**Hand-over note: regional rivers authority, framework tender**

I spent the day with their inspection crews. They want a waterproof hexacopter camera drone that lands on water, takes off again, and films weirs, lock gates and bridge piers from the air and from just under the surface. It need not dive. The tender is for about 100 a year.

What they need:

- Carry 1.5 kg of sampling gear. Fly 28 minutes without it.
- Camera view from straight down to 20° above the horizon. Afloat, the lens must get below the surface.
- Float within 5° of level, with or without the load. If a gust turns it over, it must stay dry for the half hour a boat needs.
- If one motor stops, it still comes down upright with the load on.
- Fit a vehicle locker of 900 × 500 × 300 mm, propellers off. No more than 6.5 kg with batteries, without load, because one person carries it down the bank.
- Made ready at the waterside without tools.
- Their depot changes a motor without opening any sealed space.

What it must fit:

- Their chargers serve six-cell, 22.2 V lithium polymer packs with XT60 plugs. Allow 2,000 W for the rotors at full throttle.
- Clip-on landing legs for hard ground: two 6 mm rods running fore and aft, 108 mm apart, held at points 260 mm apart.

Fresh and brackish water, air up to 25 °C.

This is a premium product. Bids are scored on craft recovered and hours flown before price, but spares prices are published, so no part should need costly tooling.

We have our usual set-up: machining, sheet metal, wiring and assembly here, with regular suppliers for moulded, formed and printed plastics, castings, extrusions, rubber, foam, circuit boards and finishing.

# The design

**Weight, power and one dead motor**

I budget 5.0 kg ready to fly, so 6.5 kg or 64 N with the load. Six propellers, nominally 13-inch and drawn at 340 mm, on a 750 mm circle leave 35 mm between neighbouring tips. At 49 N the ideal hover power is 297 W, and at about 46% overall efficiency that is 645 W. Two 8 Ah packs in parallel hold 355 Wh. Using 85% of it gives 28 minutes, with nothing to spare.

The dead motor sets the thrust. With one rotor out and its opposite idling, four carry everything. The centre of gravity lies about 32 mm ahead of the side arms, so the worst rotor needs about 18 N. I choose 350 rpm/V motors that give 21 N. Loaded hover asks about 0.24 N m of the hardest-worked one, against 0.32 N m continuous and 0.41 N m peak. The propeller sits directly on the motor, on a thread that tightens as it runs and needs no tool.

**A dry hull with the arms outside it**

I could seal every device separately on an open frame, but then each connector and the camera needs its own seal. One dry hull lets me buy ordinary electronics. Arms running through its sides would need six large seals and could not fold, so the arms meet in a hub 22 mm above the deck. Only leads, breather tubes, studs and screws pass through the roof.

For buoyancy I compare one broad hull with a narrow hull between two foam floats. A leak robs the broad hull of everything. The floats, 85 mm across and 328 mm long, still displace 3.7 litres with the hull flooded. That is less than the craft weighs, so the seals still matter. The floats hang on hook strips and pull off by hand.

The hull is rotationally moulded nylon 6 with a 2.5 mm wall. An injection tool for this size is out of proportion at 100 a year, and its halves would need a long seam. Printed sections would need seams too. None of our suppliers lays up composites, which would be lighter. Rotational moulding gives one closed shell but asks for round corners and no fine detail, so both seal lands are faced and all holes cut afterwards.

A printed, painted hatch closes the stern. A dome drawn from acrylic sheet, 3 mm at the lip before facing, closes the bow. Each presses a 3 mm foam seal to 2 mm under six quarter-turn clips, about 9 N per clip. Screws through the hull end in blind inserts or cap nuts. The barometer needs outside air, so two tubes run from a foam ball on the hub to just above the hull's floor. Capsized, their inner ends should stand above the water.

**Arms that must not fold in flight**

Spread, the craft is about 700 mm fore and aft, too much for the locker. Unplugging the four arms that stick out would mean 12 wet motor contacts. Instead the two side arms stay fixed and the other four swing 57° towards them.

The arms are bought carbon tube, 16 × 14 mm. Full thrust at the mouth of a folding root gives 21 N × 316 mm = 6.6 N m, or 40 MPa. The hub is two 2 mm aluminium plates 21 mm apart, routed with all their holes in one set-up. Milled clamps hold the fixed tubes, and printed nylon blocks carry the folding ones. A folding arm's rotor at full thrust puts 21 / 4 + 21 × 188 / (4 × 36) + 21 × 325 / (4 × 35) = 81 N on the nearest standoff. It ends in a printed frame bonded under the deck.

A snap catch stops each spread tube. I estimate that it lets go at 0.3 N m, and the motors of the front pair push their arms towards folding with up to 0.41 N m. So a sprung peg under the hub also locks each block, taking 0.41 / 0.025 = 16 N. A loose locking pin would end up in the river. A finger tab outside the hub's rim frees the peg.

At the tip, a printed mount is bonded to the tube and cross-bolted. The motor sits on a 2 mm phenolic plate with four screws. Its leads are spliced in the mount, so the depot never opens the hull for a motor.

**Everything through a 114 × 84 mm hole**

The battery opening is also the way in for the electronics. I put them on one printed tray, 113 mm across its widest ears, which is soldered and tested on the bench. It slides on to four hooks under the roof, and two screws reached through the bow lock it.

Six 20 A speed controllers stand on edge in a duct under the tray, 3 mm apart. A 40 mm fan draws air between them and blows it along the video unit's fins. The heat can only leave through the hull's skin.

Each pack has its own XT60 socket, 50 A fuse and heavy pair to the distribution board, because full throttle takes 45 A from each. The 18 motor leads run through six grommets and inside the arms. They are cut 600 mm long, so that their plugs can be fitted outside the hatch, and the slack hangs round the tray's aft edge.

The bought gimbal hangs on four rubber isolators behind the dome. Its tilt motor gives 0.02 N m continuously. A 68 g camera balanced to 1 mm needs 0.0007 N m.

Powder-printed nylon suits the brackets, cradle, clips and blocks at these numbers, since none of them needs a tool.

Assembly starts with the clips' nuts, the cradle and the roof frame in the hull. The hub is built upside down with its finished arms, its leads are passed through the deck, and it is screwed down. Tray, plug guard, gimbal, floats, packs and covers follow, then a water test, and the propellers last.

**Against the tender**

- Load of 1.5 kg: met. Thrust is 126 N against 71 N at 5.7 kg plus load.
- 28 minutes: missed. The nylon hull, float foam and metal plates bring the craft to about 5.7 kg, which cuts it to about 23 minutes. The craft must lose weight, even with stronger motors, and its packs must hold more energy per kilogram, until it flies the 28 minutes.
- Mass under 6.5 kg: met at either figure, to be confirmed on the scales.
- Camera view: met, 90° down to 30° up. I estimate the lowered lens 12 mm under water, to be tested. Waves will uncover it at times.
- Trim: estimated 1.7° empty and 2.9° loaded, to be tested.
- Half an hour capsized: to be tested.
- Landing on water and taking off again: to be tested. The propellers sit 228 mm above the floats' undersides, but spray and waves may still reach them.
- One motor out: missed. At 5.0 kg plus load the thrust suffices for a short descent only, since 18 N takes about 0.35 N m, above the motor's continuous 0.32 N m. Heading cannot always be held and the craft may turn as it descends. To be tested. At 5.7 kg plus load the worst rotor needs 20 of its 21 N. That is too little reserve to steer with, and on nearly empty packs at 21 V the thrust falls to about 21 × (21 / 22.2)² = 19 N. So stronger motors must hold 20 N continuously even then, and keep a reserve yet to be worked out. They will add weight and load the arms, latches, standoffs and speed controllers harder, so all of these must be checked against them.
- Locker: met, 804 × 437 × 235 mm folded.
- No tools at the waterside: met. Clips, latches and propellers work by hand.
- Motor change: met.
- 22.2 V: met, with six-cell packs on XT60 plugs. 2,000 W: not yet shown. At the nominal voltage six motors at 15 A take 1,998 W, but the 15 A must first be measured with this propeller, and the limit below reworked if it is more. Freshly charged packs at 25.2 V could push that towards 2,900 W for a moment, since a propeller's power grows with the cube of its speed. Before the first flight I therefore set the flight controller to cap each rotor's throttle in inverse proportion to the voltage, from 100% at 22.2 V down to 88% at 25.2 V. On full packs all six together then take at most 2,922 × 0.88³ = 1,991 W. Any one rotor is still free to use its full 21 N. The stronger motors will need this limit worked out anew, to hold all six together to 2,000 W and still leave any one rotor its reserve.
- Landing legs: met in size, by two braces under the keel, 260 mm apart, with channels for 6 mm rods 108 mm apart. The channels' 5.4 mm mouths are cut in solid nylon, so I must try whether a hand can clip the rods in, and thin the lips if not.
- Heat at 25 °C: to be tested. I expect 65 to 85 °C at the controllers after a flight, so the covers come off between flights. A hand that reaches in for a pack could touch them, so a printed guard stands aft of the motor plugs. It is a comb whose 4 mm gaps pass the leads and leave the air about 1,100 mm², twice what lies between the controllers.
- Brackish water: to be tested. Screws are A4 stainless, but the motors run wet.
- Cost and tooling: not costed. The hull needs a mould and the dome a plug. Both must be quoted, and the spares priced, before release.

Some weak spots stay open. The packs sit where the craft floats level, which leaves the centre of gravity 31 mm forward, and the front rotors work 14% above the mean in hover. The folding blocks have 0.2 mm of play over 38 mm, so a rotor can rock 1.8 mm either way. If that shows in flight, the blocks need shims. The latch's release force, about 3.9 N, is an estimate, to be measured. Only thread lock keeps a clip's screw in its cap nut, and each opening turns the clip the way that loosens it. The clips need an endurance test before release, and a mechanical lock if a screw creeps. The packs have no protection electronics, so the fuses and the flight controller guard them. Neither senses heat, so a temperature sensor lies in the cradle under each pack, on the status lamp's data lead. The craft lands when one reads 50 °C. A pack must stay below 60 °C, and the 10 °C between are my allowance for a core that is hotter than its skin, to be tested.

The model below still lacks:

- Stronger motors, packs with more energy per kilogram, and lower weight: release waits for these.

design.py (build123d, millimetres) builds the pieces and their assembly, and ends with product, the parts list, where each made piece names the folder of its shop programs. Its other words: bodies: what moves as one, the first standing still; joins: how the copies of a body hold; joints: a tree, each at 0 in the pose drawn; stops: copies that meet at the end of a range; cables: drawn only; order: each copy with the way it comes from, and how far; show: about six seconds of the product at work; bends: pressed aside as the other moves; limbs: a latch, tab or flap that bends as part of its piece; yearly: how many are made in a year; spec: the ratings, loads, sizes and flows of such a product; drives: what moves each axis; tools: tool points with their payload; balances: it walks, flies, swims or balances. Part 1 of 3:

FILE: design.py
"""Waterproof six-rotor camera drone: a sealed hull on two floats, under a folding frame."""

import functools
import math

from build123d import *


UP = (Align.CENTER, Align.CENTER, Align.MIN)
DOWN = (Align.CENTER, Align.CENTER, Align.MAX)
CUT = Mode.SUBTRACT
FLIP = Rot(180, 0, 0)
SIDES = (1, -1)  # starboard, port


def sin(degrees):
    return math.sin(math.radians(degrees))


def cos(degrees):
    return math.cos(math.radians(degrees))


def tan(degrees):
    return math.tan(math.radians(degrees))


def pair(x, y):
    return [(x, y), (-x, y)]


def four(x, y):
    return [(x, y), (-x, y), (-x, -y), (x, -y)]


def polar(radius, angle):
    return (radius * cos(angle), radius * sin(angle))


# ======================================================================== sizes

# ---- Fasteners
CLEAR = {2.5: 2.7, 3: 3.2, 4: 4.3}  # ISO 273 fine clearance holes
CAP_HEAD = {2.5: (4.5, 2.5, 2), 3: (5.5, 3, 2.5)}  # ISO 4762: head, height, key
BUTTON_HEAD = {2.5: (4.7, 1.4, 1.5), 3: (5.7, 1.65, 2), 4: (7.6, 2.2, 2.5)}  # ISO 7380
SUNK_HEAD_D = 6.72  # ISO 10642 M3
NUT = {2.5: (5, 2, 2.75), 3: (5.5, 2.4, 4)}  # ISO 10511: flats, hexagon, height with the insert
CAP_NUT = (5.2, 6, 3.6)  # DIN 1587 M3: dome, height, thread
INSERT = {2.5: (3.5, 4), 3: (4, 4), 4: (5, 6)}  # heat-set inserts: outside, length
INSERT_HOLE = {d: (outside / 2, length + 1.5) for d, (outside, length) in INSERT.items()}  # radius, depth
BOSS = {d: (outside / 2 + 0.75 * d, length + 4) for d, (outside, length) in INSERT.items()}  # radius and height round a blind insert
LEAD_IN = 0.5
PLUG_GRIP = 0.04
FIT = 0.3  # play of a printed piece that is pushed on or bonded

# ---- Hull; the nose points to +y, the hatch to -y
WALL = 2.5
KEEL, DECK = 7, 161
FLOOR, CEILING = KEEL + WALL, DECK - WALL
TOE, FLARE = 2.5, 4  # the flat flanks spread toward the nose, and lean out
FLANK_X = 81  # half width under the hub, at the height of the floats' axes
FLANK_Z = (28, 56, 64)
BILGE, ROOF_BLEND, STERN_R, BOW_R = 20, 10, 5, 6
STATION_Z = 70
# y at STATION_Z, lean, under the chine x z, chine x z, slope x z, roof x z
STATIONS = [
    (-131, 9, 79, 90, 95, 118, 72, 126, 50, 129),
    (-108, 9, 81, 86, 96, 114, 70, 129, 46, 132),
    (-88, 9, 83, 82, 96, 108, 65, 136, 44, 140),
    (-70, 9, 84, 79, 96, 102, 62, 141, 46, DECK),
    (-50, 9, 85, 77, 96, 97, 63, 141, 50, DECK),
    (-10, 10, 88, 75, 95, 91, 63, 139, 51, DECK),
    (40, 13, 92, 73, 92, 88, 62, 138, 51, DECK),
    (90, 17, 94, 73, 86, 91, 64, 138, 54, DECK),
    (135, 21, 95, 73, 78, 94, 75, 139, 63, DECK),
    (178, 24, 94, 73, 79, 94, 92, 139, 76, DECK),
    (202, 26, 95, 73, 84, 92, 96, 136, 76, DECK),
    (219, 27, 95, 73, 85, 92, 94, 133, 72, 160),
]

# ---- Floats
FLOAT_D, FLOAT_L, FLOAT_Y = 85, 328, -139
PLUG_D = 37
PLUG_L = 40
STRIP_W, STRIP_T, STRIP_L = 25, 3.5, 270

# ---- Covers and their clips
COVER_T = 2.5
SEAL_T, SEAL_GAP = 3, 2  # soft closed-cell EPDM sponge, ASTM D1056 2A1: squeezed by a third, 25 kPa, 55 N on a cover
HATCH_Z, HATCH_W, HATCH_H, HATCH_R = 68, 124, 94, 10
HATCH_LAND = 5
OPENING = (HATCH_W - 2 * HATCH_LAND, HATCH_H - 2 * HATCH_LAND, HATCH_R - HATCH_LAND + 1)
SPIGOT_H, SPIGOT_T, SPIGOT_PLAY = 5, 1.6, 0.4
PANEL = (110, 30, 1.5)  # the raised band across the hatch
DOME_Z, DOME_R, DOME_T, DOME_LAND_R, DOME_LIP_R, DOME_SEAL_W = 83, 60, 3, 64, 71.5, 5
DOME_SINK, DOME_BLEND = 4, 2  # the centre lies behind the lip, which gives draft
CLIP_D, CLIP_H, CLIP_SEAT, CLIP_REACH, CLIP_W, CLIP_OUT = 8.5, 9, 7, 11.5, 7, 6.5
CLIP_PITCH = 60
CLIP_RAMP, CLIP_RISE = 15, 1.2  # under the side that leads as a clip is shut, clockwise
GASKET_D, GASKET_T, GASKET_GAP = 6.5, 2, 1.7  # this washer seals the cap nut to the hull, and the cap shuts the thread
# x and y on the cover's face, and the way that the finger points
HATCH_CLIPS = [(x, y, -math.copysign(90, y)) for x, y in four(CLIP_PITCH / 2, HATCH_H / 2 + CLIP_OUT)]
HATCH_CLIPS += [(x, y, 90 + math.copysign(90, x)) for x, y in pair(HATCH_W / 2 + CLIP_OUT, 0)]
DOME_CLIPS = [(*polar(DOME_LIP_R + CLIP_D / 2 + 0.3, a), a + 180) for a in range(0, 360, 60)]  # their barrels centre the dome

# ---- Roof fittings
STANDOFFS = four(36, 35)
STANDOFF_FLATS, STANDOFF_L, STANDOFF_THREAD, STANDOFF_DRILL = 6, 20, 7.5, 8.5
FOOT_D, FOOT_L, FOOT_RELIEF = 4, 10, (3, 1.5)  # the standoff's M4 stud, and the groove behind its thread
HULL_WASHER_D, HULL_WASHER_T = 9, 2
GROMMET_R, GROMMET_HOLE, GROMMET_LIP, GROMMET_T = 28, 10, 1.2, 1.5
GROMMET_SQUEEZE = 0.3  # on the lips, the waist and the bores
LEAD_D, LEAD_PITCH = 2.2, 2.8  # 18 AWG motor leads
LEAD_BEND = 8  # their slack hangs round the tray's aft edge, at this radius
BREATHER_X, BREATHER_D, BREATHER_BORE, BREATHER_HOLE = 6, 4, 2.5, 6
SLOT_Y, SLOT_COVER, SLOT_SCREW_X = -40, (26, 12, 5.5), 9.5
SLOT = (11, 5)  # passes the receiver's plug
BED_T, WELL_H, RECEIVER_LEAD_D = 0.5, 2, 3  # sealant under and in the slot cover

# ---- Hub
PLATE_T, PLATE_GAP = 2, 21
PLATE_Z = DECK + HULL_WASHER_T + STANDOFF_L
ARM_Z = PLATE_Z + PLATE_T + PLATE_GAP / 2
HUB_TOP = PLATE_Z + 2 * PLATE_T + PLATE_GAP
PLATE_CORNERS = [(77, 14), (72, 22), (51, 55), (28, 68), (14, 73)]  # one quarter
PLATE_CORNER_R, WINDOW_R = 4, 2
SIDE_WINDOW = [(31, 0), (58, -15.5), (58, 15.5)]
END_WINDOW = [(0, 34), (13.5, 58), (-13.5, 58)]
LEAD_HOLE_D = 38
SIGHT_HOLES, SIGHT_D, ACCESS_D = pair(16, 6), 11, 4.5
CLAMP_X, CLAMP_SCREW_Y = (32, 71), 10.5
CLAMP_T, CLAMP_W, CLAMP_SLIT, CLAMP_CHAMFER = 8, 28, 1, 0.3
PIVOT_R, FOLD = CLAMP_X[0], 57
SLEEVE_D, SLEEVE_HOLE = 5, 5.1  # a smooth sleeve through each tube's root: the pivot of a folding arm, the dowel of a fixed one
BLOCK_W, BLOCK_NOSE, BLOCK_LIP, BLOCK_PLAY = 21, 27.5, 1.5, 0.2
PEG_X, PEG_Y, PEG_D, PEG_RISE, PEG_PLAY = 25, 12.5, 6, 3, 0.5  # the latch's peg, measured from the pivot
PEG_LAND, PEG_TAPER = 0.5, 0.8  # the peg leans toward the block as the leaf bends, so it tapers above a straight land
LATCH_L, LATCH_W, LATCH_ROOT_W, LATCH_T = 37, 8, 18, 3  # 3.9 N on the tab free the arm
LATCH_ROOT = LATCH_L - LATCH_W / 2
LATCH_SKEW, LATCH_OPEN, PEG_HOLE_AHEAD = 107, 5.8, 0.3
TAB_ANGLE, TAB_L, TAB_W, TAB_D = 200, 34, 7, 12  # from the peg to the finger's pad, which ends 10 outside the hub's rim
STOP_AT, STOP_GAP = 7, 4.8  # a foot under the tab meets the deck at 1% of strain in the leaf
CATCH_R, CATCH_W, CATCH_SCREWS, CATCH_POST = 66, 8, (12, 18.5), 5.6
CATCH_JAW, CATCH_WRAP, CATCH_LEAD = 1.6, 20, 3  # the jaws reach this angle past the tube's crown
RECEIVER_Y, HOUSING_D, HOUSING_H, HOUSING_WALL = -47, 72, 13, 1.6
RECEIVER_D, RECEIVER_H, RECEIVER_PAD_D, PAD_T, RECEIVER_HOLE = 50, 9.5, 38, 2, 18
BALL_D, BALL_Y, BALL_LIFT = 22, 15, 1
STEM_D, STEM_BORE, STEM_H, MANIFOLD_H, BARB_L = 6, 3, 12, 6, 6

# ---- Arms and motors
ROTOR_R = 375
ARM_ANGLES = range(0, 360, 60)
FOLDS = {2: -1, 3: 1, 5: -1, 6: 1}  # arm, and the way that it swings toward its fixed neighbour
TUBE_D, TUBE_BORE, TUBE_ROOT, TUBE_TIP = 16, 14, 23, 343
SOCKET_D, SOCKET_FROM, SOCKET_TO, CROSS_BOLT = 20, -61, -27, -46  # measured from the motor's axis
SOCKET_BOSS, SOCKET_SLIT, COLLARS = 11.5, 0.8, ((22, 5), (24, 9))  # collars at the mouth and at the pod: across, long
SOCKET_PLAY, CROSS_POST, CROSS_SEAT = 0.1, 5.2, 10.5
POD_W, POD_FROM, POD_TO, POD_TOP, POD_H = 42, -31, 27, 0.5, 6.5
POD_FLOOR, POD_WALL, POD_POCKET, POD_KEEL = 2, 4, 13, (16, -6)  # the neck is solid, on a keel: width, end
POD_WAIST = (26, 7, 1.5)  # the hollow under each side, between the screws' bosses
POD_NOSE, POD_TAIL = 8, 9
POD_SCREWS = [(-19, 15.5), (-19, -15.5), (21, 12), (21, -12)]
MOTOR_Z = POD_TOP + PLATE_T
MOTOR_SCREWS = [polar(19 / 2, 45), polar(16 / 2, 135), polar(19 / 2, 225), polar(16 / 2, 315)]  # 16 x 19 M3 pattern
MOTOR_D, MOTOR_BASE_D, MOTOR_BASE_H = 41, 37, 4.5
BELL_FROM, BELL_TO, BELL_TOP, NECK_D, NECK_TOP = 5.5, 22, 26, 18, 30
STATOR_D, STATOR_H, STATOR_Z, STATOR_TUBE = 35, 10, 8.5, 12
SHAFT_D, BEARING_D, BEARING_W, BEARING_Z, STUD_D, STUD_L = 4, 9, 4, (2, 16), 6, 7  # size 684 bearings
PROP_HUB_D, PROP_HUB_H, PROP_CAP_H = 24, 10, 3
PROP_ANGLES = (90, 90, 90, 93, 86, 90)
# radius, chord, angle, thickness, and the leading edge: ahead of the centre line, above the hub's seat
BLADE = [(8, 13, 20, 4, 6, 7.5), (18, 20, 22, 3.2, 6.5, 8), (32, 31, 21, 2.8, 7, 8), (48, 36, 19, 2.6, 7.5, 8), (70, 32, 15, 2.3, 7, 7.5),
         (100, 26, 11, 2, 6.5, 6.5), (135, 19, 9, 1.6, 5.5, 5.5), (160, 15, 8, 1.2, 4, 5), (170, 11, 7, 1, 2, 4.5)]

# ---- Under the hull
BRACE_Y, BRACE = (-120, 140), (136, 20, 6.5)
BRACE_SCREW_X, BRACE_SINK, LEG_X, LEG_D = 30, 2.5, 54, 6
PAYLOAD_Y, PAYLOAD_BAR, PAYLOAD_STRAP = 36, (76, 20, BRACE[2]), (26, 2)  # under the centre of buoyancy
LAMP_Y, LAMP, LENS_D = 110, (22, 22, 8), 8

# ---- Battery bay
# The packs set the trim. Here they bring the centre of gravity to y = 31: the craft floats within 2 degrees of level, 3 with
# its payload, and the lowered lens lies 12 under water. In hover the front rotors give 14% more than the mean.
PACK, PACK_Y, PACK_Z, PACK_GAP = (49, 142, 63), 6, 24, 1
PACK_AFT, PACK_FORE = PACK_Y - PACK[1] / 2, PACK_Y + PACK[1] / 2
BAY_X = PACK[0] + PACK_GAP / 2
CRADLE_T, FENCE_H, SILL_H, RUNNER_W, BOND_T = 2, 14, 4, 10, 1.5
CRADLE_X = BAY_X + FIT + CRADLE_T
STRAP_Y, STRAP_W, STRAP_T = PACK_AFT + 20, 25, 1.5
SENSOR, SENSORS = (12, 6, 1), pair(26, -4)  # one under each pack; its inner end overhangs the cradle's window, where its lead leaves
BREATHER_Y, BREATHER_Z = PACK_FORE + 9, 97
BREATHER_PATH = [(0, HUB_TOP - PLATE_T - MANIFOLD_H), (0, 150), (-16, 128), (-16, BREATHER_Z), (BREATHER_Y, BREATHER_Z), (BREATHER_Y, 16)]

# ---- Tray and roof frame
TRAY_Z, TRAY_T, TRAY_FROM, TRAY_TO, TRAY_WALL = 133, 2, -72, 245, 1.6
TRAY_TOP = TRAY_Z + TRAY_T
BEAM_X, BEAM_H, FLARE_Y = 38, 14, 8  # inner faces of the side beams, their depth ahead of the fan, and where they spread to the duct
TRAY_SLOT_Y, TRAY_SLOT = 191, (36, 12)
HOOK_X, HOOK_Y, HOOK, HOOK_TOE, TRAY_SLIDE = 29, (-45, 105), 6, (6, 3), 7  # the tray is lifted, and slid forward on to four hooks
LUG_Y, LUG, LOCK_Z = 183, (8, 4), 123.5  # two screws, in line with the camera's opening, draw it against these lugs
FRAME_X, FRAME_RING_R = 41, 35

# ---- Speed controllers, on edge in the duct that the fan draws through
ESC, ESC_Y, ESC_PITCH, ESC_RIB = (26, 54, 10), 20, 13, 1.2
ESC_X = [(n - 2.5) * ESC_PITCH for n in range(6)]
DUCT_X, DUCT_H = 3.5 * ESC_PITCH - ESC[2] / 2, ESC[0] + FIT
ESC_Z = TRAY_Z - DUCT_H + ESC[0] / 2
BRACKET_T, BRACKET_LAP, BRACKET_SCREWS, TAPE_T, TAPE_GAP = 2.5, 3, pair(28, 101), 1.5, 1
GUARD_SCREWS, GUARD_T, GUARD_OUT, GUARD_Z, TINE = pair(17, 101), 2, 11.5, 105, (2.5, 3)
TINE_X = [side * (1.75 + n * ESC_PITCH / 2) for side in SIDES for n in range(6)]  # on both sides of every plug's leads
BULLETS, BULLETS_IN, BULLETS_OUT, BULLET_PITCH = (16, 5), 6, 10, 5  # three 3.5 mm bullets in one keyed shell
FAN, FAN_T, FAN_PITCH, FAN_Y, FAN_Z, FLANGE_T = 40, 10, 32, 97, 112.5, 2
FAN_SCREWS = four(FAN_PITCH / 2, FAN_PITCH / 2)

# ---- Supply
XT60, XT60_IN, XT60_OUT, XT60_PITCH = (15.5, 8), 8, 16, 7.2  # Amass XT60: plus at the square end, minus at the chamfered one
INLET, INLET_Z = (20, 12, 18), 112  # a pack's socket, outside each beam
INLET_X, INLET_Y = BEAM_X + TRAY_WALL + (INLET[1] + FIT) / 2, TRAY_FROM + TRAY_WALL
FUSE = (22, 52, 16)
MAIN_D, MAIN_X, MAIN_Z = 5, 48.5, (INLET_Z + XT60_PITCH / 2, INLET_Z - XT60_PITCH / 2)  # 10 AWG, plus above minus
BOARD, BOARD_Y, BOARD_Z, BOARD_SCREWS = (108, 56, 2), 62, TRAY_TOP + 4, four(49, 23)
ESC_PAD_Y, BRANCH_PAD_Y = 19, -24.5
# pads in pairs, plus and minus
MAIN_PADS = [[(side * MAIN_X, y) for y in (-7, 7)] for side in SIDES]
ESC_PADS = [[(x + way * ESC_PITCH / 4, ESC_PAD_Y) for way in (-1, 1)] for x in ESC_X]
FLIGHT_PADS, FAN_PADS, CAMERA_PADS = ([(x + step, BRANCH_PAD_Y) for step in (-2, 2)] for x in (-22.5, 0, 22.5))
MAIN_HOLE, WIRE_HOLE, BRANCH_HOLE = 3.6, 1.9, 1.2  # for 10, 16 and 20 AWG
THROTTLE_X, THROTTLE_Y, THROTTLE_PITCH = 36.5, 92.5, 2.3

# ---- Electronics
CONTROLLER, VIDEO, UNITS_Y = (39, 58, 17), (48, 68, 21), 148
POWER, POWER_Y, REGULATOR, REGULATOR_X = (28, 36, 11), 224, (20, 24, 8), 27
SIGNAL_PLUG, SIGNAL_IN, SIGNAL_OUT = (7.6, 3), 4, 5
ANTENNA, ANTENNA_Y, COAX_Y, PORT_Z = (56, 12, 2), 166, 122, 12

# ---- Gimbal
GIMBAL_Y, CAMERA_Z = 220, 66
ISOLATORS, ISOLATOR_D, ISOLATOR_NECK, ISOLATOR_H = four(24, 18), 13, 7, 11
MOUNT, MOUNT_T, MOUNT_BORE, MOUNT_SCREWS = (62, 50), 2, 21, four(12, 12)
MOUNT_Z = TRAY_Z - ISOLATOR_H - MOUNT_T
PAN_D, PAN_SPLIT, PAN_ROTOR_H = 34, 36, 7  # measured from the camera's centre
DRIVE_D, ROLL_SPLIT, ROLL_BACK, TILT_SPLIT, TILT_OUT = 25, 35, 46, 24, 39
CAMERA_D, LENS_RING_D, LENS_OUT = 46, 33, 25
JOURNAL_D, JOURNAL_L, AIR = 8, 7, 0.3


# ======================================================================== places

def station_plane(row, z, way):
    """The leaning plane of a station at height z, facing forward (1) or aft (-1)."""
    y, lean = row[:2]
    return Plane((0, y + (z - STATION_Z) * tan(lean), z), x_dir=(-way, 0, 0), z_dir=(0, way * cos(lean), -way * sin(lean)))


def flank_x(y, z):
    return FLANK_X + y * tan(TOE) + (z - FLOAT_D / 2) * tan(FLARE)


def flank_normal(side):
    return Vector(side, -tan(TOE), -tan(FLARE)).normalized()


def float_place(side):
    """The aft end of a float: z along it, x toward the hull."""
    out = flank_normal(side)
    x = flank_x(FLOAT_Y, FLOAT_D / 2) + (FLOAT_D / 2 + STRIP_T) / abs(out.X)
    return Plane((side * x, FLOAT_Y, FLOAT_D / 2), x_dir=-out, z_dir=(side * sin(TOE), cos(TOE), 0)).location


STERN, BOW = station_plane(STATIONS[0], HATCH_Z, -1), station_plane(STATIONS[-1], DOME_Z, 1)
CLIPS = [face.location * Location((x, y, 0), (0, 0, a)) for face, clips in ((STERN, HATCH_CLIPS), (BOW, DOME_CLIPS)) for x, y, a in clips]
FLOATS = [float_place(side) for side in SIDES]
ARMS = [Location((0, 0, ARM_Z), (0, 0, a)) for a in ARM_ANGLES]
PODS = [arm * Pos(ROTOR_R, 0, 0) for arm in ARMS]
MOTORS = [pod * Pos(0, 0, MOTOR_Z) for pod in PODS]
PROPS = [motor * Location((0, 0, NECK_TOP), (0, 0, a)) for motor, a in zip(MOTORS, PROP_ANGLES)]
PIVOTS = [ARMS[k - 1] * Pos(PIVOT_R, 0, 0) for k in FOLDS]
BLOCKS = [pivot * Rot(90 - 90 * way, 0, 0) for pivot, way in zip(PIVOTS, FOLDS.values())]
CATCHES = [ARMS[k - 1] * Location((CATCH_R, 0, 0), (90 + 90 * way, 0, 0)) for k, way in FOLDS.items()]
PEGS = [pivot * Pos(PEG_X, way * PEG_Y, PLATE_Z - ARM_Z) for pivot, way in zip(PIVOTS, FOLDS.values())]
LATCHES = [peg * Rot(0, 0, way * LATCH_SKEW) for peg, way in zip(PEGS, FOLDS.values())]
PEG_HOLES, LATCH_BOLTS = ([tuple((latch * Pos(x, 0, 0)).position)[:2] for latch in LATCHES] for x in (-PEG_HOLE_AHEAD, LATCH_L))
CLAMPS = [(side * x, 0) for side in SIDES for x in CLAMP_X]
CLAMP_BOLTS = [(x, side * CLAMP_SCREW_Y) for x, _ in CLAMPS for side in SIDES]
PIVOT_BOLTS = [tuple(pivot.position)[:2] for pivot in PIVOTS]
CATCH_BOLTS = [tuple((catch * Pos(0, y, 0)).position)[:2] for catch in CATCHES for y in CATCH_SCREWS]
GROMMETS = [Location((*polar(GROMMET_R, a), DECK), (0, 0, a)) for a in ARM_ANGLES]
SLOT_BOLTS = pair(SLOT_SCREW_X, SLOT_Y)
KEEL_Y = (*BRACE_Y, PAYLOAD_Y)
KEEL_BOLTS = [spot for y in KEEL_Y for spot in pair(BRACE_SCREW_X, y)]
ESC_SEATS = [5, 4, 1, 0, 2, 3]  # the slot of each rotor's controller, from port
ESCS = [Plane((x + math.copysign(ESC[2] / 2, x), ESC_Y + ESC[1], ESC_Z), x_dir=(0, 0, -x), z_dir=(-x, 0, 0)).location for x in (ESC_X[n] for n in ESC_SEATS)]
BULLET_SOCKET = Location((0, ESC[1], ESC[2] - BULLETS[1] / 2 - 1), (-90, 0, 0))
BRACKET_PLACE = Location((0, ESC_Y - TAPE_GAP, 0), (90, 0, 0))  # y is the height above the floor
BOARD_PLACE = Pos(0, BOARD_Y, BOARD_Z)
FAN_PLACE = Location((0, FAN_Y, FAN_Z), (-90, 0, 0))
LOCKS = [Location((x, LUG_Y, z), (-90, 0, 0)) for x, z in pair(HOOK_X, LOCK_Z)]
CONTROLLER_PLACE = Pos(0, UNITS_Y, TRAY_TOP + PAD_T)
VIDEO_PLACE = Location((0, UNITS_Y, TRAY_Z), (0, 180, 0))  # fins down, in the fan's jet
POWER_PLACE, REGULATOR_PLACE = Pos(0, POWER_Y, TRAY_TOP), Pos(REGULATOR_X, GIMBAL_Y, TRAY_TOP)
CONTROLLER_SOCKETS = [Plane((side * CONTROLLER[0] / 2, y, 9), x_dir=(0, 1, 0), z_dir=(side, 0, 0)).location for side in SIDES for y in range(-15, 16, 10)]
CONTROLLER_SOCKETS += [Location((x, CONTROLLER[1] / 2, 9), (-90, 0, 0)) for x in (-11, 0, 11)]
VIDEO_SOCKETS = [Location((x, VIDEO[1] / 2, PORT_Z), (-90, 0, 0)) for x in (-13, 0, 13)]
SIGNAL_PLUGS = [CONTROLLER_PLACE * s for s in CONTROLLER_SOCKETS] + [VIDEO_PLACE * s for s in VIDEO_SOCKETS]
ANTENNAS = [Plane((side * (BEAM_X + TRAY_WALL), ANTENNA_Y, TRAY_Z - BEAM_H / 2), x_dir=(0, 1, 0), z_dir=(side, 0, 0)).location for side in SIDES]
INLETS = [Plane((side * INLET_X, INLET_Y, INLET_Z), x_dir=(0, 0, -1), z_dir=(0, -1, 0)).location for side in SIDES]
FUSES = [Location((side * (BEAM_X + TRAY_WALL), FLARE_Y - FUSE[1] / 2, TRAY_Z - FUSE[0] / 2), (0, 90 * side, 0)) for side in SIDES]
ANCHORS = [Pos(x, LAMP_Y, FLOOR) for x in (42, 56)]
CAMERA = Pos(0, GIMBAL_Y, CAMERA_Z)


# ======================================================================== hull and covers

def eased(chain):
    """Cuts every corner of a chain of points, and keeps its ends."""
    cuts = [a + (b - a) * f for a, b in zip(chain, chain[1:]) for f in (0.25, 0.75)]
    return [chain[0], *cuts[1:-1], chain[-1]]


def station_points(row):
    """The corners that shape one section, from the keel over starboard and port back to the keel."""
    y0, lean, *upper, roof_x, roof_z = row
    y = lambda z: y0 + (z - STATION_Z) * tan(lean)
    flank = [(flank_x(y(z), z), z) for z in (KEEL, *FLANK_Z)]
    half = [(flank[0][0] - BILGE, KEEL), *flank, *zip(upper[::2], upper[1::2]), (roof_x, roof_z), (roof_x - ROOF_BLEND, roof_z)]
    ring = [(0, KEEL), *half, *((-x, z) for x, z in reversed(half)), (0, KEEL)]
    return eased([Vector(x, y(z), z) for x, z in ring])


def inset(ring, depth, aft=None, fore=None):
    """A section moved inward in its own plane; with its neighbours, so far that the skin between is depth thick."""
    third = len(ring) // 3
    ahead = (ring[2 * third] - ring[0]).cross(ring[third] - ring[0]).normalized()
    sides = []
    for k in range(len(ring) - 1):
        run = ring[k + 1] - ring[k]
        inward = run.cross(ahead).normalized()
        normal = run.cross(fore[k] + fore[k + 1] - aft[k] - aft[k + 1]).normalized() if aft else inward
        sides.append((inward, depth / abs(normal.dot(inward))))
    return [p + (m * a + n * b) / (1 + m.dot(n)) for p, (m, a), (n, b) in zip(ring, sides[:1] + sides, sides + sides[-1:])]


def rolled(end, behind, radius):
    """Sections that roll the skin over into a flat end, from that end inward."""
    rim = inset(end, radius)
    side = [b + (a - b).normalized() * radius for a, b in zip(behind, end)]
    return [[c * (1 - t) ** 2 + b * 2 * t * (1 - t) + a * t * t for a, b, c in zip(side, end, rim)] for t in (0, 0.25, 0.5, 0.75, 1)]


@functools.cache
def hull_body(wall=0.0):
    """The hull as one solid; with wall, the room inside it."""
    rows = [(row[0] + wall / cos(row[1]) * ((row is STATIONS[0]) - (row is STATIONS[-1])), *row[1:]) for row in STATIONS]
    rings = list(zip(*(eased(eased(line)) for line in zip(*map(station_points, rows)))))
    if wall:
        rings = [inset(ring, wall, aft, fore) for ring, aft, fore in zip(rings, rings[:1] + rings, rings[1:] + rings[-1:])]
    stern, bow = rolled(rings[0], rings[1], STERN_R - wall), rolled(rings[-1], rings[-2], BOW_R - wall)
    count = len(rings[0])
    knots = [0, 0, 0, *range(count - 2), count - 3, count - 3, count - 3]
    return Solid.make_loft([Wire(Edge.make_bspline(ring, knots, 3)) for ring in stern + rings[1:-1] + bow[::-1]])


def make_hull():
    through = 3 * WALL
    with BuildPart() as hull:
        add(hull_body())
        add(hull_body(WALL), mode=CUT)
        with BuildSketch(STERN):  # battery opening
            RectangleRounded(*OPENING)
        with BuildSketch(BOW):  # camera opening
            Circle(DOME_R)
        extrude(amount=-through, mode=CUT)
        with Locations(CLIPS):
            Hole(CLEAR[3] / 2, through)
        with Locations((0, 0, DECK)):
            with Locations(STANDOFFS):
                Hole(CLEAR[FOOT_D] / 2, through)
            with PolarLocations(GROMMET_R, len(ARMS)):
                Hole(GROMMET_HOLE / 2, through)
            with Locations(pair(BREATHER_X, 0)):
                Hole(BREATHER_HOLE / 2, through)
            with Locations(SLOT_BOLTS):
                Hole(CLEAR[2.5] / 2, through)
        with BuildSketch(Plane.XY.offset(DECK + WALL)):
            with Locations((0, SLOT_Y)):
                SlotOverall(*SLOT)
        extrude(amount=-through, mode=CUT)
        with Locations((0, 0, KEEL)):  # leg braces, payload bar and status lamp
            with Locations(KEEL_BOLTS):
                Hole(CLEAR[4] / 2, through)
            with Locations((0, LAMP_Y)):
                Hole(LENS_D / 2, through)
    return hull.part


def make_hatch():
    w, h, r = OPENING
    with BuildPart() as hatch:
        with BuildSketch():
            RectangleRounded(HATCH_W, HATCH_H, HATCH_R)
        extrude(amount=COVER_T)
        chamfer(hatch.edges().group_by(Axis.Z)[-1], LEAD_IN)  # the clips ride up here
        with BuildSketch(Plane.XY.offset(COVER_T)):
            RectangleRounded(*PANEL[:2], 1.5)
        extrude(amount=PANEL[2])
        with BuildSketch():  # the spigot centres it in the opening
            RectangleRounded(w - 2 * SPIGOT_PLAY, h - 2 * SPIGOT_PLAY, r)
            offset(amount=-SPIGOT_T, mode=CUT)
        extrude(amount=-SPIGOT_H)
        chamfer(hatch.faces().sort_by(Axis.Z)[0].outer_wire().edges(), LEAD_IN)
    return hatch.part


def make_hatch_seal():
    with BuildPart() as seal:
        with BuildSketch():
            RectangleRounded(HATCH_W, HATCH_H, HATCH_R)
            RectangleRounded(*OPENING, mode=CUT)
        extrude(amount=SEAL_T)
    return seal.part


def dome_form(rise, lip_r):
    """The bubble on its lip, solid: the inside at rise 0, the outside at DOME_T."""
    radius = DOME_R + rise
    foot = math.sqrt(radius ** 2 - (DOME_SINK + rise) ** 2)
    with BuildPart() as form:
        with BuildSketch(Plane.XZ) as half:
            with BuildLine():
                Polyline((0, radius - DOME_SINK), (0, rise - DOME_T), (lip_r, rise - DOME_T), (lip_r, rise), (foot, rise))
                RadiusArc((foot, rise), (0, radius - DOME_SINK), -radius)
            make_face()
            fillet(half.vertices().sort_by_distance((foot, rise, 0))[0], DOME_BLEND + DOME_T - rise)
        revolve()
    return form.part


def make_dome():
    with BuildPart() as dome:
        add(dome_form(DOME_T, DOME_LIP_R))
        add(dome_form(0, DOME_LIP_R + 1), mode=CUT)
        with BuildSketch(Plane.XY.offset(COVER_T)):  # the land for the clips is faced
            Circle(DOME_LIP_R + 1)
            Circle(DOME_LAND_R, mode=CUT)
        extrude(amount=DOME_T, mode=CUT)
    return dome.part


def make_dome_seal():
    with BuildPart() as seal:
        with BuildSketch():
            Circle(DOME_LIP_R)
            Circle(DOME_LIP_R - DOME_SEAL_W, mode=CUT)
        extrude(amount=SEAL_T)
    return seal.part


def make_turn_clip():
    under = SEAL_GAP + COVER_T
    with BuildPart() as clip:
        with BuildSketch(Plane.XY.offset(under)):
            with Locations((CLIP_REACH / 2, 0)):
                Rectangle(CLIP_REACH, CLIP_W)
        extrude(amount=CLIP_H - under - 1)
        fillet(clip.edges().filter_by(Axis.Z).group_by(Axis.X)[-1], 2.5)
        chamfer(clip.edges().group_by(Axis.Z)[-1], 0.8)
        with BuildSketch(Plane.YZ):  # ramps on to the cover's lip
            with Locations((-CLIP_W / 2, under)):
                Polygon((0, 0), (CLIP_RISE / tan(CLIP_RAMP), 0), (0, CLIP_RISE), align=None)
        extrude(amount=CLIP_REACH, mode=CUT)
        Cylinder(CLIP_D / 2, CLIP_H, align=UP)
        fillet(clip.edges().group_by(Axis.Z)[-1], LEAD_IN)
        with Locations((0, 0, CLIP_H)):
            CounterBoreHole(3.3 / 2, 3, CLIP_H - CLIP_SEAT)
    return clip.part


def make_float():
    with BuildPart() as tube:
        with BuildSketch():
            Circle(FLOAT_D / 2)
            Circle(PLUG_D / 2, mode=CUT)
        extrude(amount=FLOAT_L)
    return tube.part


def make_float_plug():
    with BuildPart() as plug:
        Cylinder(PLUG_D / 2 - 0.05, PLUG_L, align=UP)
    return plug.part


def make_float_strip():
    """Two hook strips, one stuck to the flank and one to the float, which part by hand; drawn mated as one"""
    with BuildPart() as strip:
        with BuildSketch():
            with Locations((FLOAT_D / 2, 0)):
                Rectangle(2 * STRIP_T, STRIP_W)
            Circle(FLOAT_D / 2, mode=CUT)
        extrude(amount=STRIP_L)
    return strip.part


def make_leg_brace():
    length, width, height = BRACE
    with BuildPart() as brace:
        with BuildSketch():
            RectangleRounded(length, width, 6)
        extrude(amount=-height)
        chamfer(brace.edges().group_by(Axis.Z)[0], 1.5)
        with BuildSketch(Plane.XZ):  # the legs clip into these channels
            with Locations(pair(LEG_X, LEG_D / 2 - 0.7 - height)):
                Circle(LEG_D / 2)
            with Locations(pair(LEG_X, -height)):
                Rectangle(LEG_D - 0.6, LEG_D)
        extrude(amount=width, both=True, mode=CUT)
        with BuildSketch(Plane.XY.offset(-height)):  # pocket
            RectangleRounded(2 * BRACE_SCREW_X - 16, width - 7, 3)
        extrude(amount=height - 2, mode=CUT)
        with Locations([Pos(x, y, -height) * FLIP for x, y in pair(BRACE_SCREW_X, 0)]):
            CounterBoreHole(CLEAR[4] / 2, 4.2, BRACE_SINK)
    return brace.part


def make_payload_bar():
    """The hard point under the keel: a load's strap passes between it and the hull"""
    length, width, height = PAYLOAD_BAR
    with BuildPart() as bar:
        with BuildSketch():
            RectangleRounded(length, width, 6)
        extrude(amount=-height)
        chamfer(bar.edges().group_by(Axis.Z)[0], 1.5)
        Box(PAYLOAD_STRAP[0], width, PAYLOAD_STRAP[1], align=DOWN, mode=CUT)
        with Locations([Pos(x, y, -height) * FLIP for x, y in pair(BRACE_SCREW_X, 0)]):
            CounterBoreHole(CLEAR[4] / 2, 4.2, BRACE_SINK)
    return bar.part


def make_grommet(hole, lead, count):
    with BuildPart() as grommet:
        with Locations((0, 0, -WALL / 2)):
            Cylinder(hole / 2 + GROMMET_LIP, WALL + 2 * GROMMET_T)
            fillet(grommet.edges().filter_by(GeomType.CIRCLE), 1)
            Cylinder(hole, WALL - 1.5 * GROMMET_SQUEEZE, mode=CUT)
            Cylinder((hole + GROMMET_SQUEEZE) / 2, WALL)
            with GridLocations(0, LEAD_PITCH, 1, count):
                Hole((lead - GROMMET_SQUEEZE) / 2)
    return grommet.part


def lead_notch():
    """Open to the front, so that the receiver's lead is laid in with its plug on."""
    with BuildSketch() as notch:
        SlotCenterPoint((0, SLOT_COVER[1] / 2), (0, 0), RECEIVER_LEAD_D + 0.6)
    return notch.sketch


def make_slot_cover():
    with BuildPart() as cover:
        with BuildSketch():
            SlotOverall(*SLOT_COVER[:2])
        extrude(amount=SLOT_COVER[2])
        fillet(cover.edges().group_by(Axis.Z)[-1], 1)
        with BuildSketch():  # well for the sealant
            SlotOverall(*SLOT)
        extrude(amount=WELL_H, mode=CUT)
        extrude(lead_notch(), amount=SLOT_COVER[2], mode=CUT)
        with Locations(pair(SLOT_SCREW_X, 0)):
            Hole(CLEAR[2.5] / 2)
    return cover.part


def make_slot_sealant():
    """Beds the cover, and fills its well and notch round the lead and the screws"""
    with BuildPart() as sealant:
        with BuildSketch():
            SlotOverall(*SLOT)
        extrude(amount=WELL_H)
        with BuildSketch():
            add(lead_notch())
            SlotOverall(SLOT_COVER[0] - 2, SLOT_COVER[1] - 2, mode=Mode.INTERSECT)
        extrude(amount=SLOT_COVER[2] - 1)
        with BuildSketch():
            SlotOverall(*SLOT_COVER[:2])
        extrude(amount=-BED_T)
        Hole(RECEIVER_LEAD_D / 2)
        with Locations(pair(SLOT_SCREW_X, 0)):
            Hole(2.5 / 2)
    return sealant.part


# ======================================================================== hub

def make_standoff():
    """A socket drives it from above into the roof frame; its own hole is blind, so that no water runs through it."""
    corner, (neck, relief) = STANDOFF_FLATS / 2 / cos(30), FOOT_RELIEF
    with BuildPart() as standoff:
        with BuildSketch(Plane.XZ):
            Polygon((0, -FOOT_L), (FOOT_D / 2 - LEAD_IN, -FOOT_L), (FOOT_D / 2, LEAD_IN - FOOT_L), (FOOT_D / 2, -relief), (neck / 2, -relief), (neck / 2, 0),
                    (corner + LEAD_IN, 0), (corner + LEAD_IN, STANDOFF_L - 2 * LEAD_IN), (corner - LEAD_IN, STANDOFF_L), (0, STANDOFF_L), align=None)
        revolve()
        with BuildSketch():
            RegularPolygon(STANDOFF_FLATS / 2, 6, major_radius=False)
        extrude(amount=STANDOFF_L, both=True, mode=Mode.INTERSECT)
        with Locations((0, 0, STANDOFF_L)):
            Cylinder(2.5 / 2, STANDOFF_DRILL, align=DOWN, mode=CUT)
            CounterSinkHole(3 / 2, 3.6 / 2, STANDOFF_THREAD, 90)  # M3
    return standoff.part


def make_root_sleeve():
    """Stands between the plates, and keeps the motor leads off the pivot screw's thread"""
    with BuildPart() as sleeve:
        Cylinder(SLEEVE_D / 2, PLATE_GAP, align=UP)
        chamfer(sleeve.edges().filter_by(GeomType.CIRCLE), CLAMP_CHAMFER)
        Hole(CLEAR[3] / 2)
    return sleeve.part


def plate_blank():
    half = PLATE_CORNERS + [(-x, y) for x, y in reversed(PLATE_CORNERS)]
    with BuildSketch() as blank:
        Polygon(*half, *((-x, -y) for x, y in half), align=None)
        fillet(blank.vertices(), PLATE_CORNER_R)
        for corners in (SIDE_WINDOW, END_WINDOW):
            with BuildSketch(mode=Mode.PRIVATE) as window:
                Polygon(*corners, align=None)
                fillet(window.vertices(), WINDOW_R)
            with PolarLocations(0, 2):
                add(window.sketch, mode=CUT)
        with Locations(CLAMP_BOLTS + CATCH_BOLTS):
            Circle(CLEAR[2.5] / 2, mode=CUT)
        with Locations(PIVOT_BOLTS):
            Circle(CLEAR[3] / 2, mode=CUT)
    return blank.sketch


def make_lower_plate():
    with BuildPart() as plate:
        extrude(plate_blank(), amount=PLATE_T)
        Hole(LEAD_HOLE_D / 2)
        with Locations(PEG_HOLES):  # for the latches
            Hole(PEG_D / 2 + PEG_PLAY)
        with Locations(LATCH_BOLTS):
            Hole(CLEAR[3] / 2)
        with Locations([(x, y, PLATE_T) for x, y in STANDOFFS]):
            CounterSinkHole(3.4 / 2, SUNK_HEAD_D / 2, counter_sink_angle=90)
    return plate.part


def make_top_plate():
    with BuildPart() as plate:
        extrude(plate_blank(), amount=PLATE_T)
        with Locations(STANDOFFS):  # the key reaches the standoffs' screws through these
            Hole(ACCESS_D / 2)
        with Locations(SIGHT_HOLES):
            Hole(SIGHT_D / 2)
        with Locations((0, BALL_Y)):
            Hole(STEM_D / 2 + 0.1)
    return plate.part


def make_tube_clamp():
    """A slit collar as high as the gap between the plates: the bolt across the slit squeezes the tube."""
    with BuildPart() as clamp:
        with BuildSketch(Plane.YZ):
            RectangleRounded(CLAMP_W, PLATE_GAP, 0.5)
            Circle(TUBE_D / 2, mode=CUT)
        extrude(amount=CLAMP_T / 2, both=True)
        chamfer([edge for edge in clamp.edges().filter_by(GeomType.CIRCLE) if edge.radius > 1], CLAMP_CHAMFER)
        Box(CLAMP_T, CLAMP_W, CLAMP_SLIT, align=(Align.CENTER, Align.MIN, Align.CENTER), mode=CUT)
        with Locations((0, CLAMP_SCREW_Y), (0, -CLAMP_SCREW_Y)):
            Hole(CLEAR[2.5] / 2)
        Hole(SLEEVE_HOLE / 2)  # in the inner clamp, the sleeve sets the arm's length and stands its motor upright
    return clamp.part


def make_pivot_block():
    """Bonded round the tube's root; its faces slide on both plates and take the arm's bending moment."""
    root, height = TUBE_ROOT - PIVOT_R, PLATE_GAP - BLOCK_PLAY
    with BuildPart() as block:
        with BuildSketch(Plane.YZ.offset(root - BLOCK_LIP)):
            RectangleRounded(BLOCK_W, height, 1)
            Circle(TUBE_BORE / 2 - 0.5, mode=CUT)  # the lip stops the tube, and keeps the leads off its edge
        extrude(amount=BLOCK_NOSE - root + BLOCK_LIP)
        with Locations(Location((BLOCK_NOSE, 0, 0), (0, 90, 0))):
            CounterSinkHole((TUBE_D + FIT) / 2, (TUBE_D + FIT) / 2 + LEAD_IN, BLOCK_NOSE - root, 90)
        Hole((SLEEVE_D + BLOCK_PLAY) / 2)
        # Seats for the latch's peg, both on the trailing side: the block is turned over for the other hand.
        with Locations([(PEG_X, PEG_Y, side * height / 2) for side in SIDES]):
            Cylinder((PEG_D + PEG_PLAY) / 2, 2 * (PEG_RISE + PEG_PLAY), mode=CUT)
    return block.part


def make_arm_latch():
    """A leaf under the lower plate. Its peg stands up through the plate behind the spread arm's block, which rides in over the
    ramp; the tab is pressed down to fold. The leaf is a strut, so that load pushes the peg up"""
    r, top, pad = PEG_D / 2, PLATE_T + PEG_RISE, polar(TAB_L, TAB_ANGLE)
    tip, land = r - PEG_TAPER, PLATE_T + PEG_LAND
    with BuildPart() as latch:
        with BuildSketch():
            SlotCenterPoint((LATCH_L / 2, 0), (0, 0), LATCH_W)
            flare = [(LATCH_W, LATCH_W / 2), (LATCH_ROOT, LATCH_ROOT_W / 2), (LATCH_L, LATCH_W / 2)]  # evens out the strain
            Polygon(*((x, -y) for x, y in flare), *reversed(flare), align=None)
            SlotCenterPoint(polar(TAB_L / 2, TAB_ANGLE), pad, TAB_W)
            with Locations(pad):
                Circle(TAB_D / 2)
        extrude(amount=-LATCH_T)
        Cylinder(r, land, align=UP)
        with Locations((0, 0, land)):
            Cone(r, tip, top - land, align=UP)
        with BuildSketch(Plane.XZ):  # ramp
            Polygon((1 - tip, top), (r, PLATE_T - 0.3), (r, top), align=None)
        extrude(amount=r, both=True, mode=CUT)
        with Locations(polar(STOP_AT, TAB_ANGLE)):
            Cone(1.5, 3, PLATE_Z - DECK - STOP_GAP, align=DOWN)  # foot
        with Locations((LATCH_L, 0, 0)):
            Hole(CLEAR[3] / 2)
    return latch.part


def make_arm_latch_left():
    with BuildPart() as latch:
        add(mirror(make_arm_latch(), Plane.XZ, mode=Mode.PRIVATE))
    return latch.part


def make_arm_catch():
    """Stops the spread tube, and keeps it from rattling: two springy jaws close past its crown, led on by flared lips."""
    r, back = TUBE_D / 2, TUBE_D / 2 + CATCH_JAW
    barb = polar(r, 90 + CATCH_WRAP)
    lip = barb[0] - CATCH_LEAD
    with BuildPart() as catch:
        with BuildSketch(Plane.YZ):
            with BuildLine():
                Polyline(barb, (lip, r + 0.3), (lip, back), (0, back))
                RadiusArc((0, back), (back, 0), back)
                Line((back, 0), (r, 0))
                RadiusArc((r, 0), barb, -r)
            make_face()
            mirror(about=Plane.XZ)
        extrude(amount=CATCH_W / 2, both=True)
        with BuildSketch(Plane.YZ):  # web
            with Locations((CATCH_SCREWS[-1] / 2 + 2, 0)):
                Rectangle(CATCH_SCREWS[-1] - 4, PLATE_GAP)
            Circle(r + CATCH_JAW / 2, mode=CUT)
        extrude(amount=CATCH_JAW / 2, both=True)
        with Locations([(0, y) for y in CATCH_SCREWS]):  # posts between the plates
            Cylinder(CATCH_POST / 2, PLATE_GAP)
            Hole(CLEAR[2.5] / 2)
    return catch.part


def make_housing_base():
    outside = (HOUSING_D - FIT) / 2 - HOUSING_WALL
    with BuildPart() as base:
        Cylinder(outside, HOUSING_H - HOUSING_WALL, align=UP)
        chamfer(base.edges().group_by(Axis.Z)[-1], LEAD_IN)
        with Locations((0, 0, HOUSING_WALL)):
            Cylinder(outside - HOUSING_WALL, HOUSING_H, align=UP, mode=CUT)
            Cylinder(RECEIVER_D / 2 + HOUSING_WALL, 2, align=UP)  # this ring centres the receiver
            Cylinder(RECEIVER_D / 2 + 0.2, 2, align=UP, mode=CUT)
        Hole(RECEIVER_HOLE / 2)
    return base.part


def make_housing_lid():
    with BuildPart() as lid:
        Cylinder(HOUSING_D / 2, HOUSING_H, align=UP)
        fillet(lid.edges().group_by(Axis.Z)[-1], 0.8)
        Cylinder(HOUSING_D / 2 - HOUSING_WALL, HOUSING_H - HOUSING_WALL, align=UP, mode=CUT)
        chamfer(lid.faces().sort_by(Axis.Z)[0].inner_wires()[0].edges(), LEAD_IN)
    return lid.part


def make_breather_manifold():
    """Joins both breather tubes to the stem under the foam ball; hangs under the top plate."""
    with BuildPart() as manifold:
        with BuildSketch():
            SlotCenterToCenter(2 * BREATHER_X, 7)
            SlotCenterPoint((0, BALL_Y / 2), (0, BALL_Y), 8)
        extrude(amount=-MANIFOLD_H)
        with Locations((0, BALL_Y)):
            Cylinder(STEM_D / 2, STEM_H, align=UP)
        chamfer(manifold.edges().group_by(Axis.Z)[-1], LEAD_IN)
        with Locations([(x, y, -MANIFOLD_H) for x, y in pair(BREATHER_X, 0)]):
            Cylinder(BREATHER_D / 2 + 1.3, BARB_L - 2, align=DOWN)
            Cylinder(BREATHER_D / 2, 2, align=DOWN, mode=CUT)  # sockets for the tubes, each with a barb in its mouth
            Cylinder(BREATHER_BORE / 2, 2, align=UP, mode=CUT)
            with Locations((0, 0, -2)):
                Cone(BREATHER_D / 2 + 0.2, BREATHER_D / 2 - 0.3, BARB_L - 4, align=DOWN, mode=CUT)
        with BuildSketch(Plane.XY.offset(-MANIFOLD_H / 2)):  # air passage
            SlotCenterToCenter(2 * BREATHER_X, STEM_BORE)
            SlotCenterPoint((0, BALL_Y / 2), (0, BALL_Y), STEM_BORE)
        extrude(amount=STEM_BORE / 2, both=True, mode=CUT)
        with Locations((0, BALL_Y, -MANIFOLD_H / 2)):
            Cylinder(STEM_BORE / 2, STEM_H + MANIFOLD_H, align=UP, mode=CUT)
    return manifold.part


def make_breather_ball():
    """Open-cell foam keeps spray and propeller wash off the barometer's air."""
    with BuildPart() as ball:
        Sphere(BALL_D / 2)
        Cylinder(STEM_D / 2, BALL_D, align=DOWN, mode=CUT)
    return ball.part


def make_breather_tube():
    with BuildPart() as tube:
        with BuildLine(Plane.YZ) as path:
            FilletPolyline(*BREATHER_PATH, radius=3 * BREATHER_D)
        with BuildSketch(Plane.XY.offset(BREATHER_PATH[0][1])):
            Circle(BREATHER_D / 2)
            Circle(BREATHER_BORE / 2, mode=CUT)
        sweep(path=path.line)
    return tube.part


# ======================================================================== arms and rotors

def make_arm_tube():
    """Stock carbon tube, which comes cut to length and cross-drilled."""
    with BuildPart() as tube:
        with BuildSketch(Plane.YZ):
            Circle(TUBE_D / 2)
            Circle(TUBE_BORE / 2, mode=CUT)
        extrude(amount=TUBE_TIP - TUBE_ROOT)
        with Locations((PIVOT_R - TUBE_ROOT, 0)):
            Hole(SLEEVE_HOLE / 2)
        with Locations((ROTOR_R + CROSS_BOLT - TUBE_ROOT, 0)):
            Hole(CLEAR[2.5] / 2)
    return tube.part


def pod_outline(start):
    """The outline of the motor pod and of its plate, from start to the nose."""
    w = POD_W / 2
    half = [(start, w - POD_TAIL + start - POD_FROM), (POD_FROM + POD_TAIL, w), (POD_TO - POD_NOSE, w), (POD_TO, w - POD_NOSE)]
    with BuildSketch() as outline:
        Polygon(*((x, -y) for x, y in half), *reversed(half), align=None)
        fillet(outline.vertices(), 3)
    return outline.sketch

def make_motor_mount():
    """A slit socket, which the cross screw draws on to the tube over a film of epoxy, and a shallow pod under the motor plate;
    the origin is where motor and arm axes cross."""
    floor, bore, ((mouth_d, mouth_l), (neck_d, neck_l)) = POD_TOP - POD_H, TUBE_D + SOCKET_PLAY, COLLARS
    with BuildPart() as mount:
        extrude(Plane.XY.offset(floor) * pod_outline(POD_FROM), amount=POD_H)
        chamfer(mount.edges().group_by(Axis.Z)[0], 1.2)
        with BuildSketch(Plane.XY.offset(floor)):
            with Locations((1, POD_W / 2), (1, -POD_W / 2)):
                SlotOverall(*POD_WAIST[:2])
        extrude(amount=POD_WAIST[2], mode=CUT)
        with BuildSketch(Plane.XY.offset(floor + POD_FLOOR)):  # pocket for the motor's screws
            Circle(POD_POCKET)
            with Locations((POD_TO / 2 - POD_WALL, 0)):
                RectangleRounded(POD_TO, POD_POCKET + 2, 3)
        extrude(amount=POD_H, mode=CUT)
        with BuildSketch(Plane.XZ):  # keel
            Polygon((POD_FROM, floor + 1), (POD_FROM, -SOCKET_BOSS), (SOCKET_TO, -SOCKET_BOSS), (POD_KEEL[1], floor), (POD_KEEL[1], floor + 1), align=None)
        extrude(amount=POD_KEEL[0] / 2, both=True)
        with BuildSketch(Plane.YZ.offset(SOCKET_FROM)):  # socket with its four ribs
            Circle(SOCKET_D / 2)
            RectangleRounded(2 * SOCKET_BOSS, 4, 1)
            RectangleRounded(8, 2 * SOCKET_BOSS, 1)
        extrude(amount=SOCKET_TO - SOCKET_FROM)
        with BuildSketch(Plane.YZ.offset(SOCKET_FROM)):  # collars
            Circle(mouth_d / 2)
        extrude(amount=mouth_l)
        with BuildSketch(Plane.YZ.offset(SOCKET_TO)):
            Circle(neck_d / 2)
        extrude(amount=-neck_l)
        with Locations(Location((SOCKET_FROM, 0, 0), (0, -90, 0))):
            CounterSinkHole(bore / 2, bore / 2 + LEAD_IN, TUBE_TIP - ROTOR_R - SOCKET_FROM, 90)
        with BuildSketch(Plane.XZ):  # the slit shows as a seam along both sides
            SlotCenterPoint((SOCKET_FROM, 0), (SOCKET_TO - neck_l - 2, 0), SOCKET_SLIT)
        extrude(amount=SOCKET_D, both=True, mode=CUT)
        with BuildSketch(Plane.YZ.offset(SOCKET_TO)):  # the leads come out over the pod
            Circle(TUBE_BORE / 2)
            with Locations((0, POD_TOP)):
                Rectangle(TUBE_BORE, TUBE_BORE, align=(Align.CENTER, Align.MAX), mode=CUT)
        extrude(amount=TUBE_TIP - ROTOR_R - SOCKET_TO, mode=CUT)
        with BuildPart():  # a post on a tongue fills the tube under the cross screw
            with Locations((CROSS_BOLT, 0, 0)):
                Cylinder(CROSS_POST / 2, TUBE_BORE)
                with Locations((0, 0, POD_TOP)):
                    Box(TUBE_TIP - ROTOR_R - CROSS_BOLT, CROSS_POST, TUBE_BORE, align=(Align.MIN, Align.CENTER, Align.MAX))
            Cylinder((TUBE_BORE - FIT) / 2, -2 * SOCKET_FROM, rotation=(0, 90, 0), mode=Mode.INTERSECT)
        with Locations((CROSS_BOLT, 0, SOCKET_BOSS)):
            CounterBoreHole(CLEAR[2.5] / 2, 2.6, SOCKET_BOSS - CROSS_SEAT)
        with BuildSketch(Plane.XY.offset(-CROSS_SEAT)):  # seat that keeps the nut from turning
            with Locations((CROSS_BOLT, 0)):
                RegularPolygon(NUT[2.5][0] / 2 + 0.15, 6, major_radius=False)
        extrude(amount=-3, mode=CUT)
        with Locations([(x, y, POD_TOP) for x, y in POD_SCREWS]):
            Hole(INSERT_HOLE[2.5][0], INSERT[2.5][1] + 1)
        with Locations((0, 0, floor), (POD_POCKET, 0, floor)):  # drains
            Hole(3, POD_FLOOR)
    return mount.part


def make_motor_plate():
    with BuildPart() as plate:
        extrude(pod_outline(SOCKET_TO + 0.5), amount=PLATE_T)
        Hole(4)
        with Locations(MOTOR_SCREWS):
            Hole(CLEAR[3] / 2)
        with Locations(POD_SCREWS):
            Hole(CLEAR[2.5] / 2)
    return plate.part


def make_motor_base():
    with BuildPart() as base:
        Cylinder(MOTOR_BASE_D / 2, MOTOR_BASE_H, align=UP)
        chamfer(base.edges().group_by(Axis.Z)[0], 1)
        Cylinder(STATOR_TUBE / 2, BEARING_Z[1] + BEARING_W, align=UP)
        Hole(BEARING_D / 2)
        with Locations(MOTOR_SCREWS):
            Hole(3 / 2)
        with Locations((0, 0, MOTOR_BASE_H)), PolarLocations(MOTOR_BASE_D / 2, 6, 30):  # vents under the bell
            Box(11, 9, 3, align=DOWN, mode=CUT)
    return base.part


def make_motor_winding():
    """Twelve wound teeth."""
    with BuildPart() as winding:
        with BuildSketch(Plane.XY.offset(STATOR_Z)):
            Circle(STATOR_D / 2)
            Circle(STATOR_D / 2 - 1.2, mode=CUT)
            with PolarLocations(STATOR_D / 2, 12, 15):
                Rectangle(4, 1.6, mode=CUT)
            Circle(9.5)
            with PolarLocations(12, 12):
                Rectangle(9.5, 2.4)
            Circle(STATOR_TUBE / 2, mode=CUT)
        extrude(amount=STATOR_H)
        with Locations((0, 0, STATOR_Z + STATOR_H / 2)), PolarLocations(12.8, 12):
            Box(5.6, 4.8, STATOR_H + 4)
    return winding.part


def make_motor_bearing():
    with BuildPart() as bearing:
        Cylinder(BEARING_D / 2, BEARING_W, align=UP)
        Hole(SHAFT_D / 2 + 0.02)
    return bearing.part


def make_motor_bell():
    """Bell with fourteen magnets, shaft, and the stud for the propeller."""
    r, inside = MOTOR_D / 2, MOTOR_D / 2 - 1.2
    with BuildPart() as bell:
        with BuildSketch(Plane.XZ):
            Polygon((0, 0.5), (SHAFT_D / 2, 0.5), (SHAFT_D / 2, BEARING_Z[1] + BEARING_W), (3, BEARING_Z[1] + BEARING_W), (6, BELL_TO + 1),
                    (inside - 2, BELL_TO + 1), (inside, BELL_TO - 1), (inside, BELL_FROM), (r, BELL_FROM), (r, BELL_TO), (r - 3, BELL_TOP - 1),
                    (NECK_D / 2, BELL_TOP), (NECK_D / 2, NECK_TOP), (STUD_D / 2, NECK_TOP), (STUD_D / 2, NECK_TOP + STUD_L), (0, NECK_TOP + STUD_L), align=None)
        revolve()
        with BuildSketch(Plane.XY.offset(STATOR_Z)):
            with PolarLocations(inside - 0.6, 14):
                Rectangle(1.6, 6)
        extrude(amount=STATOR_H)
        with BuildSketch(Plane.XY.offset(BELL_TO - 1)):  # vents between six spokes
            Circle(inside - 0.5)
            Circle(NECK_D / 2 + 3, mode=CUT)
            with PolarLocations(r / 2, 6):
                Rectangle(r, 4, mode=CUT)
        extrude(amount=BELL_TOP, mode=CUT)
    return bell.part


def blade_section(radius, chord, angle, thick, ahead, above):
    """A cambered aerofoil that moves toward +y."""
    nose, back, up = Vector(radius, ahead, above), Vector(0, -cos(angle), -sin(angle)), Vector(0, -sin(angle), cos(angle))
    at = lambda along, high: nose + back * chord * along + up * thick * high
    upper = Edge.make_bezier(at(0, 0), at(0, 1), at(0.4, 1.3), at(1, 0.12))
    lower = Edge.make_bezier(at(1, -0.12), at(0.5, 0.3), at(0, -0.7), at(0, 0))
    return Wire([upper, Edge.make_line(at(1, 0.12), at(1, -0.12)), lower])


def make_propeller_ccw():
    with BuildPart() as propeller:
        with PolarLocations(0, 2):
            add(Solid.make_loft([blade_section(*row) for row in BLADE]))
        with BuildSketch(Plane.XZ):
            r, step = PROP_HUB_D / 2, PROP_HUB_H - PROP_CAP_H
            Polygon((0, 0), (NECK_D / 2, 0), (r - 1, 3), (r - 1, step), (r, step), (r, PROP_HUB_H - 1.2), (r - 2, PROP_HUB_H), (0, PROP_HUB_H), align=None)
        revolve()
        Hole(STUD_D / 2, STUD_L + 1)  # spins on, and tightens itself as it runs
    return propeller.part


def make_propeller_cw():
    with BuildPart() as propeller:
        add(mirror(make_propeller_ccw(), Plane.XZ, mode=Mode.PRIVATE))
    return propeller.part


# ======================================================================== inside the hull

def make_cradle():
    """Two runners, bedded on the floor in marine sealant, with blind inserts for all the keel's screws, which locate it. The packs
    slide along them from the hatch, and drop into a pocket clear of bilge water. The origin is on the floor under the hub."""
    deck, aft, fore = PACK_Z - FLOOR, PACK_AFT - FIT, PACK_FORE + FIT
    (tail, nose), sill = BRACE_Y, PACK_Z - FLOOR + SILL_H
    with BuildPart() as cradle:
        with BuildSketch():  # bonding foot
            with Locations((0, (tail + nose) / 2)):
                RectangleRounded(2 * BRACE_SCREW_X + RUNNER_W, nose - tail + RUNNER_W, RUNNER_W / 2)
                RectangleRounded(2 * BRACE_SCREW_X - RUNNER_W, nose - tail - RUNNER_W, 3, mode=CUT)
        extrude(amount=BOND_T)
        with BuildSketch(*(Plane.YZ.offset(side * BRACE_SCREW_X) for side in SIDES)):  # runners
            Polygon((tail, 0), (fore + 20, 0), (fore, deck), (tail, deck), align=None)
        extrude(amount=CRADLE_T / 2, both=True)
        with BuildSketch(*(Plane.YZ.offset(side * BRACE_SCREW_X) for side in SIDES)):  # slides, which rise to the pocket's sill
            Polygon((tail, deck - CRADLE_T), (aft, deck - CRADLE_T), (aft, sill), (aft - 12, sill), (aft - 40, deck), (tail, deck), align=None)
        extrude(amount=RUNNER_W / 2 - 1, both=True)
        with BuildSketch(Plane.XY.offset(deck - CRADLE_T)):  # pocket
            with Locations((0, PACK_Y)):
                RectangleRounded(2 * CRADLE_X, fore - aft + 2 * CRADLE_T, CRADLE_T)
        extrude(amount=CRADLE_T + FENCE_H)
        with Locations((0, PACK_Y, deck)):
            Box(2 * (CRADLE_X - CRADLE_T), fore - aft, FENCE_H, align=UP, mode=CUT)
        with Locations((0, aft, sill)):
            Box(2 * (CRADLE_X - CRADLE_T), 4 * CRADLE_T, FENCE_H, align=UP, mode=CUT)
        with BuildSketch(Plane.XY.offset(deck)):
            with Locations((0, PACK_Y + 16)), GridLocations(0, 52, 1, 2):
                RectangleRounded(2 * BRACE_SCREW_X - 14, 44, 5)
        extrude(amount=-CRADLE_T, mode=CUT)
        with Locations([(x, y, deck) for x, y in SENSORS]):  # seats for the packs' temperature sensors
            Box(SENSOR[0] + FIT, SENSOR[1] + FIT, SENSOR[2], align=DOWN, mode=CUT)
        with BuildSketch(Plane.XY.offset(deck - CRADLE_T)):  # holds the breather tubes' ends
            with Locations((0, fore)):
                Rectangle(24, BREATHER_Y + 5 - fore, align=(Align.CENTER, Align.MIN))
            with Locations(pair(BREATHER_X, BREATHER_Y)):
                Circle(BREATHER_D / 2 + 0.1, mode=CUT)
        extrude(amount=3)
        with BuildSketch(Plane.XZ.offset(-STRAP_Y)):  # the strap's way
            with Locations((0, deck - CRADLE_T - 2.5)):
                Rectangle(4 * BAY_X, 2 * FENCE_H, align=(Align.CENTER, Align.MIN))
            with Locations((0, deck - CRADLE_T / 2)):
                Rectangle(2 * BAY_X - 2, CRADLE_T, mode=CUT)
        extrude(amount=STRAP_W / 2 + 0.5, both=True, mode=CUT)
        with Locations(KEEL_BOLTS):
            Cylinder(*BOSS[4], align=UP)
            Hole(*INSERT_HOLE[4])
    return cradle.part
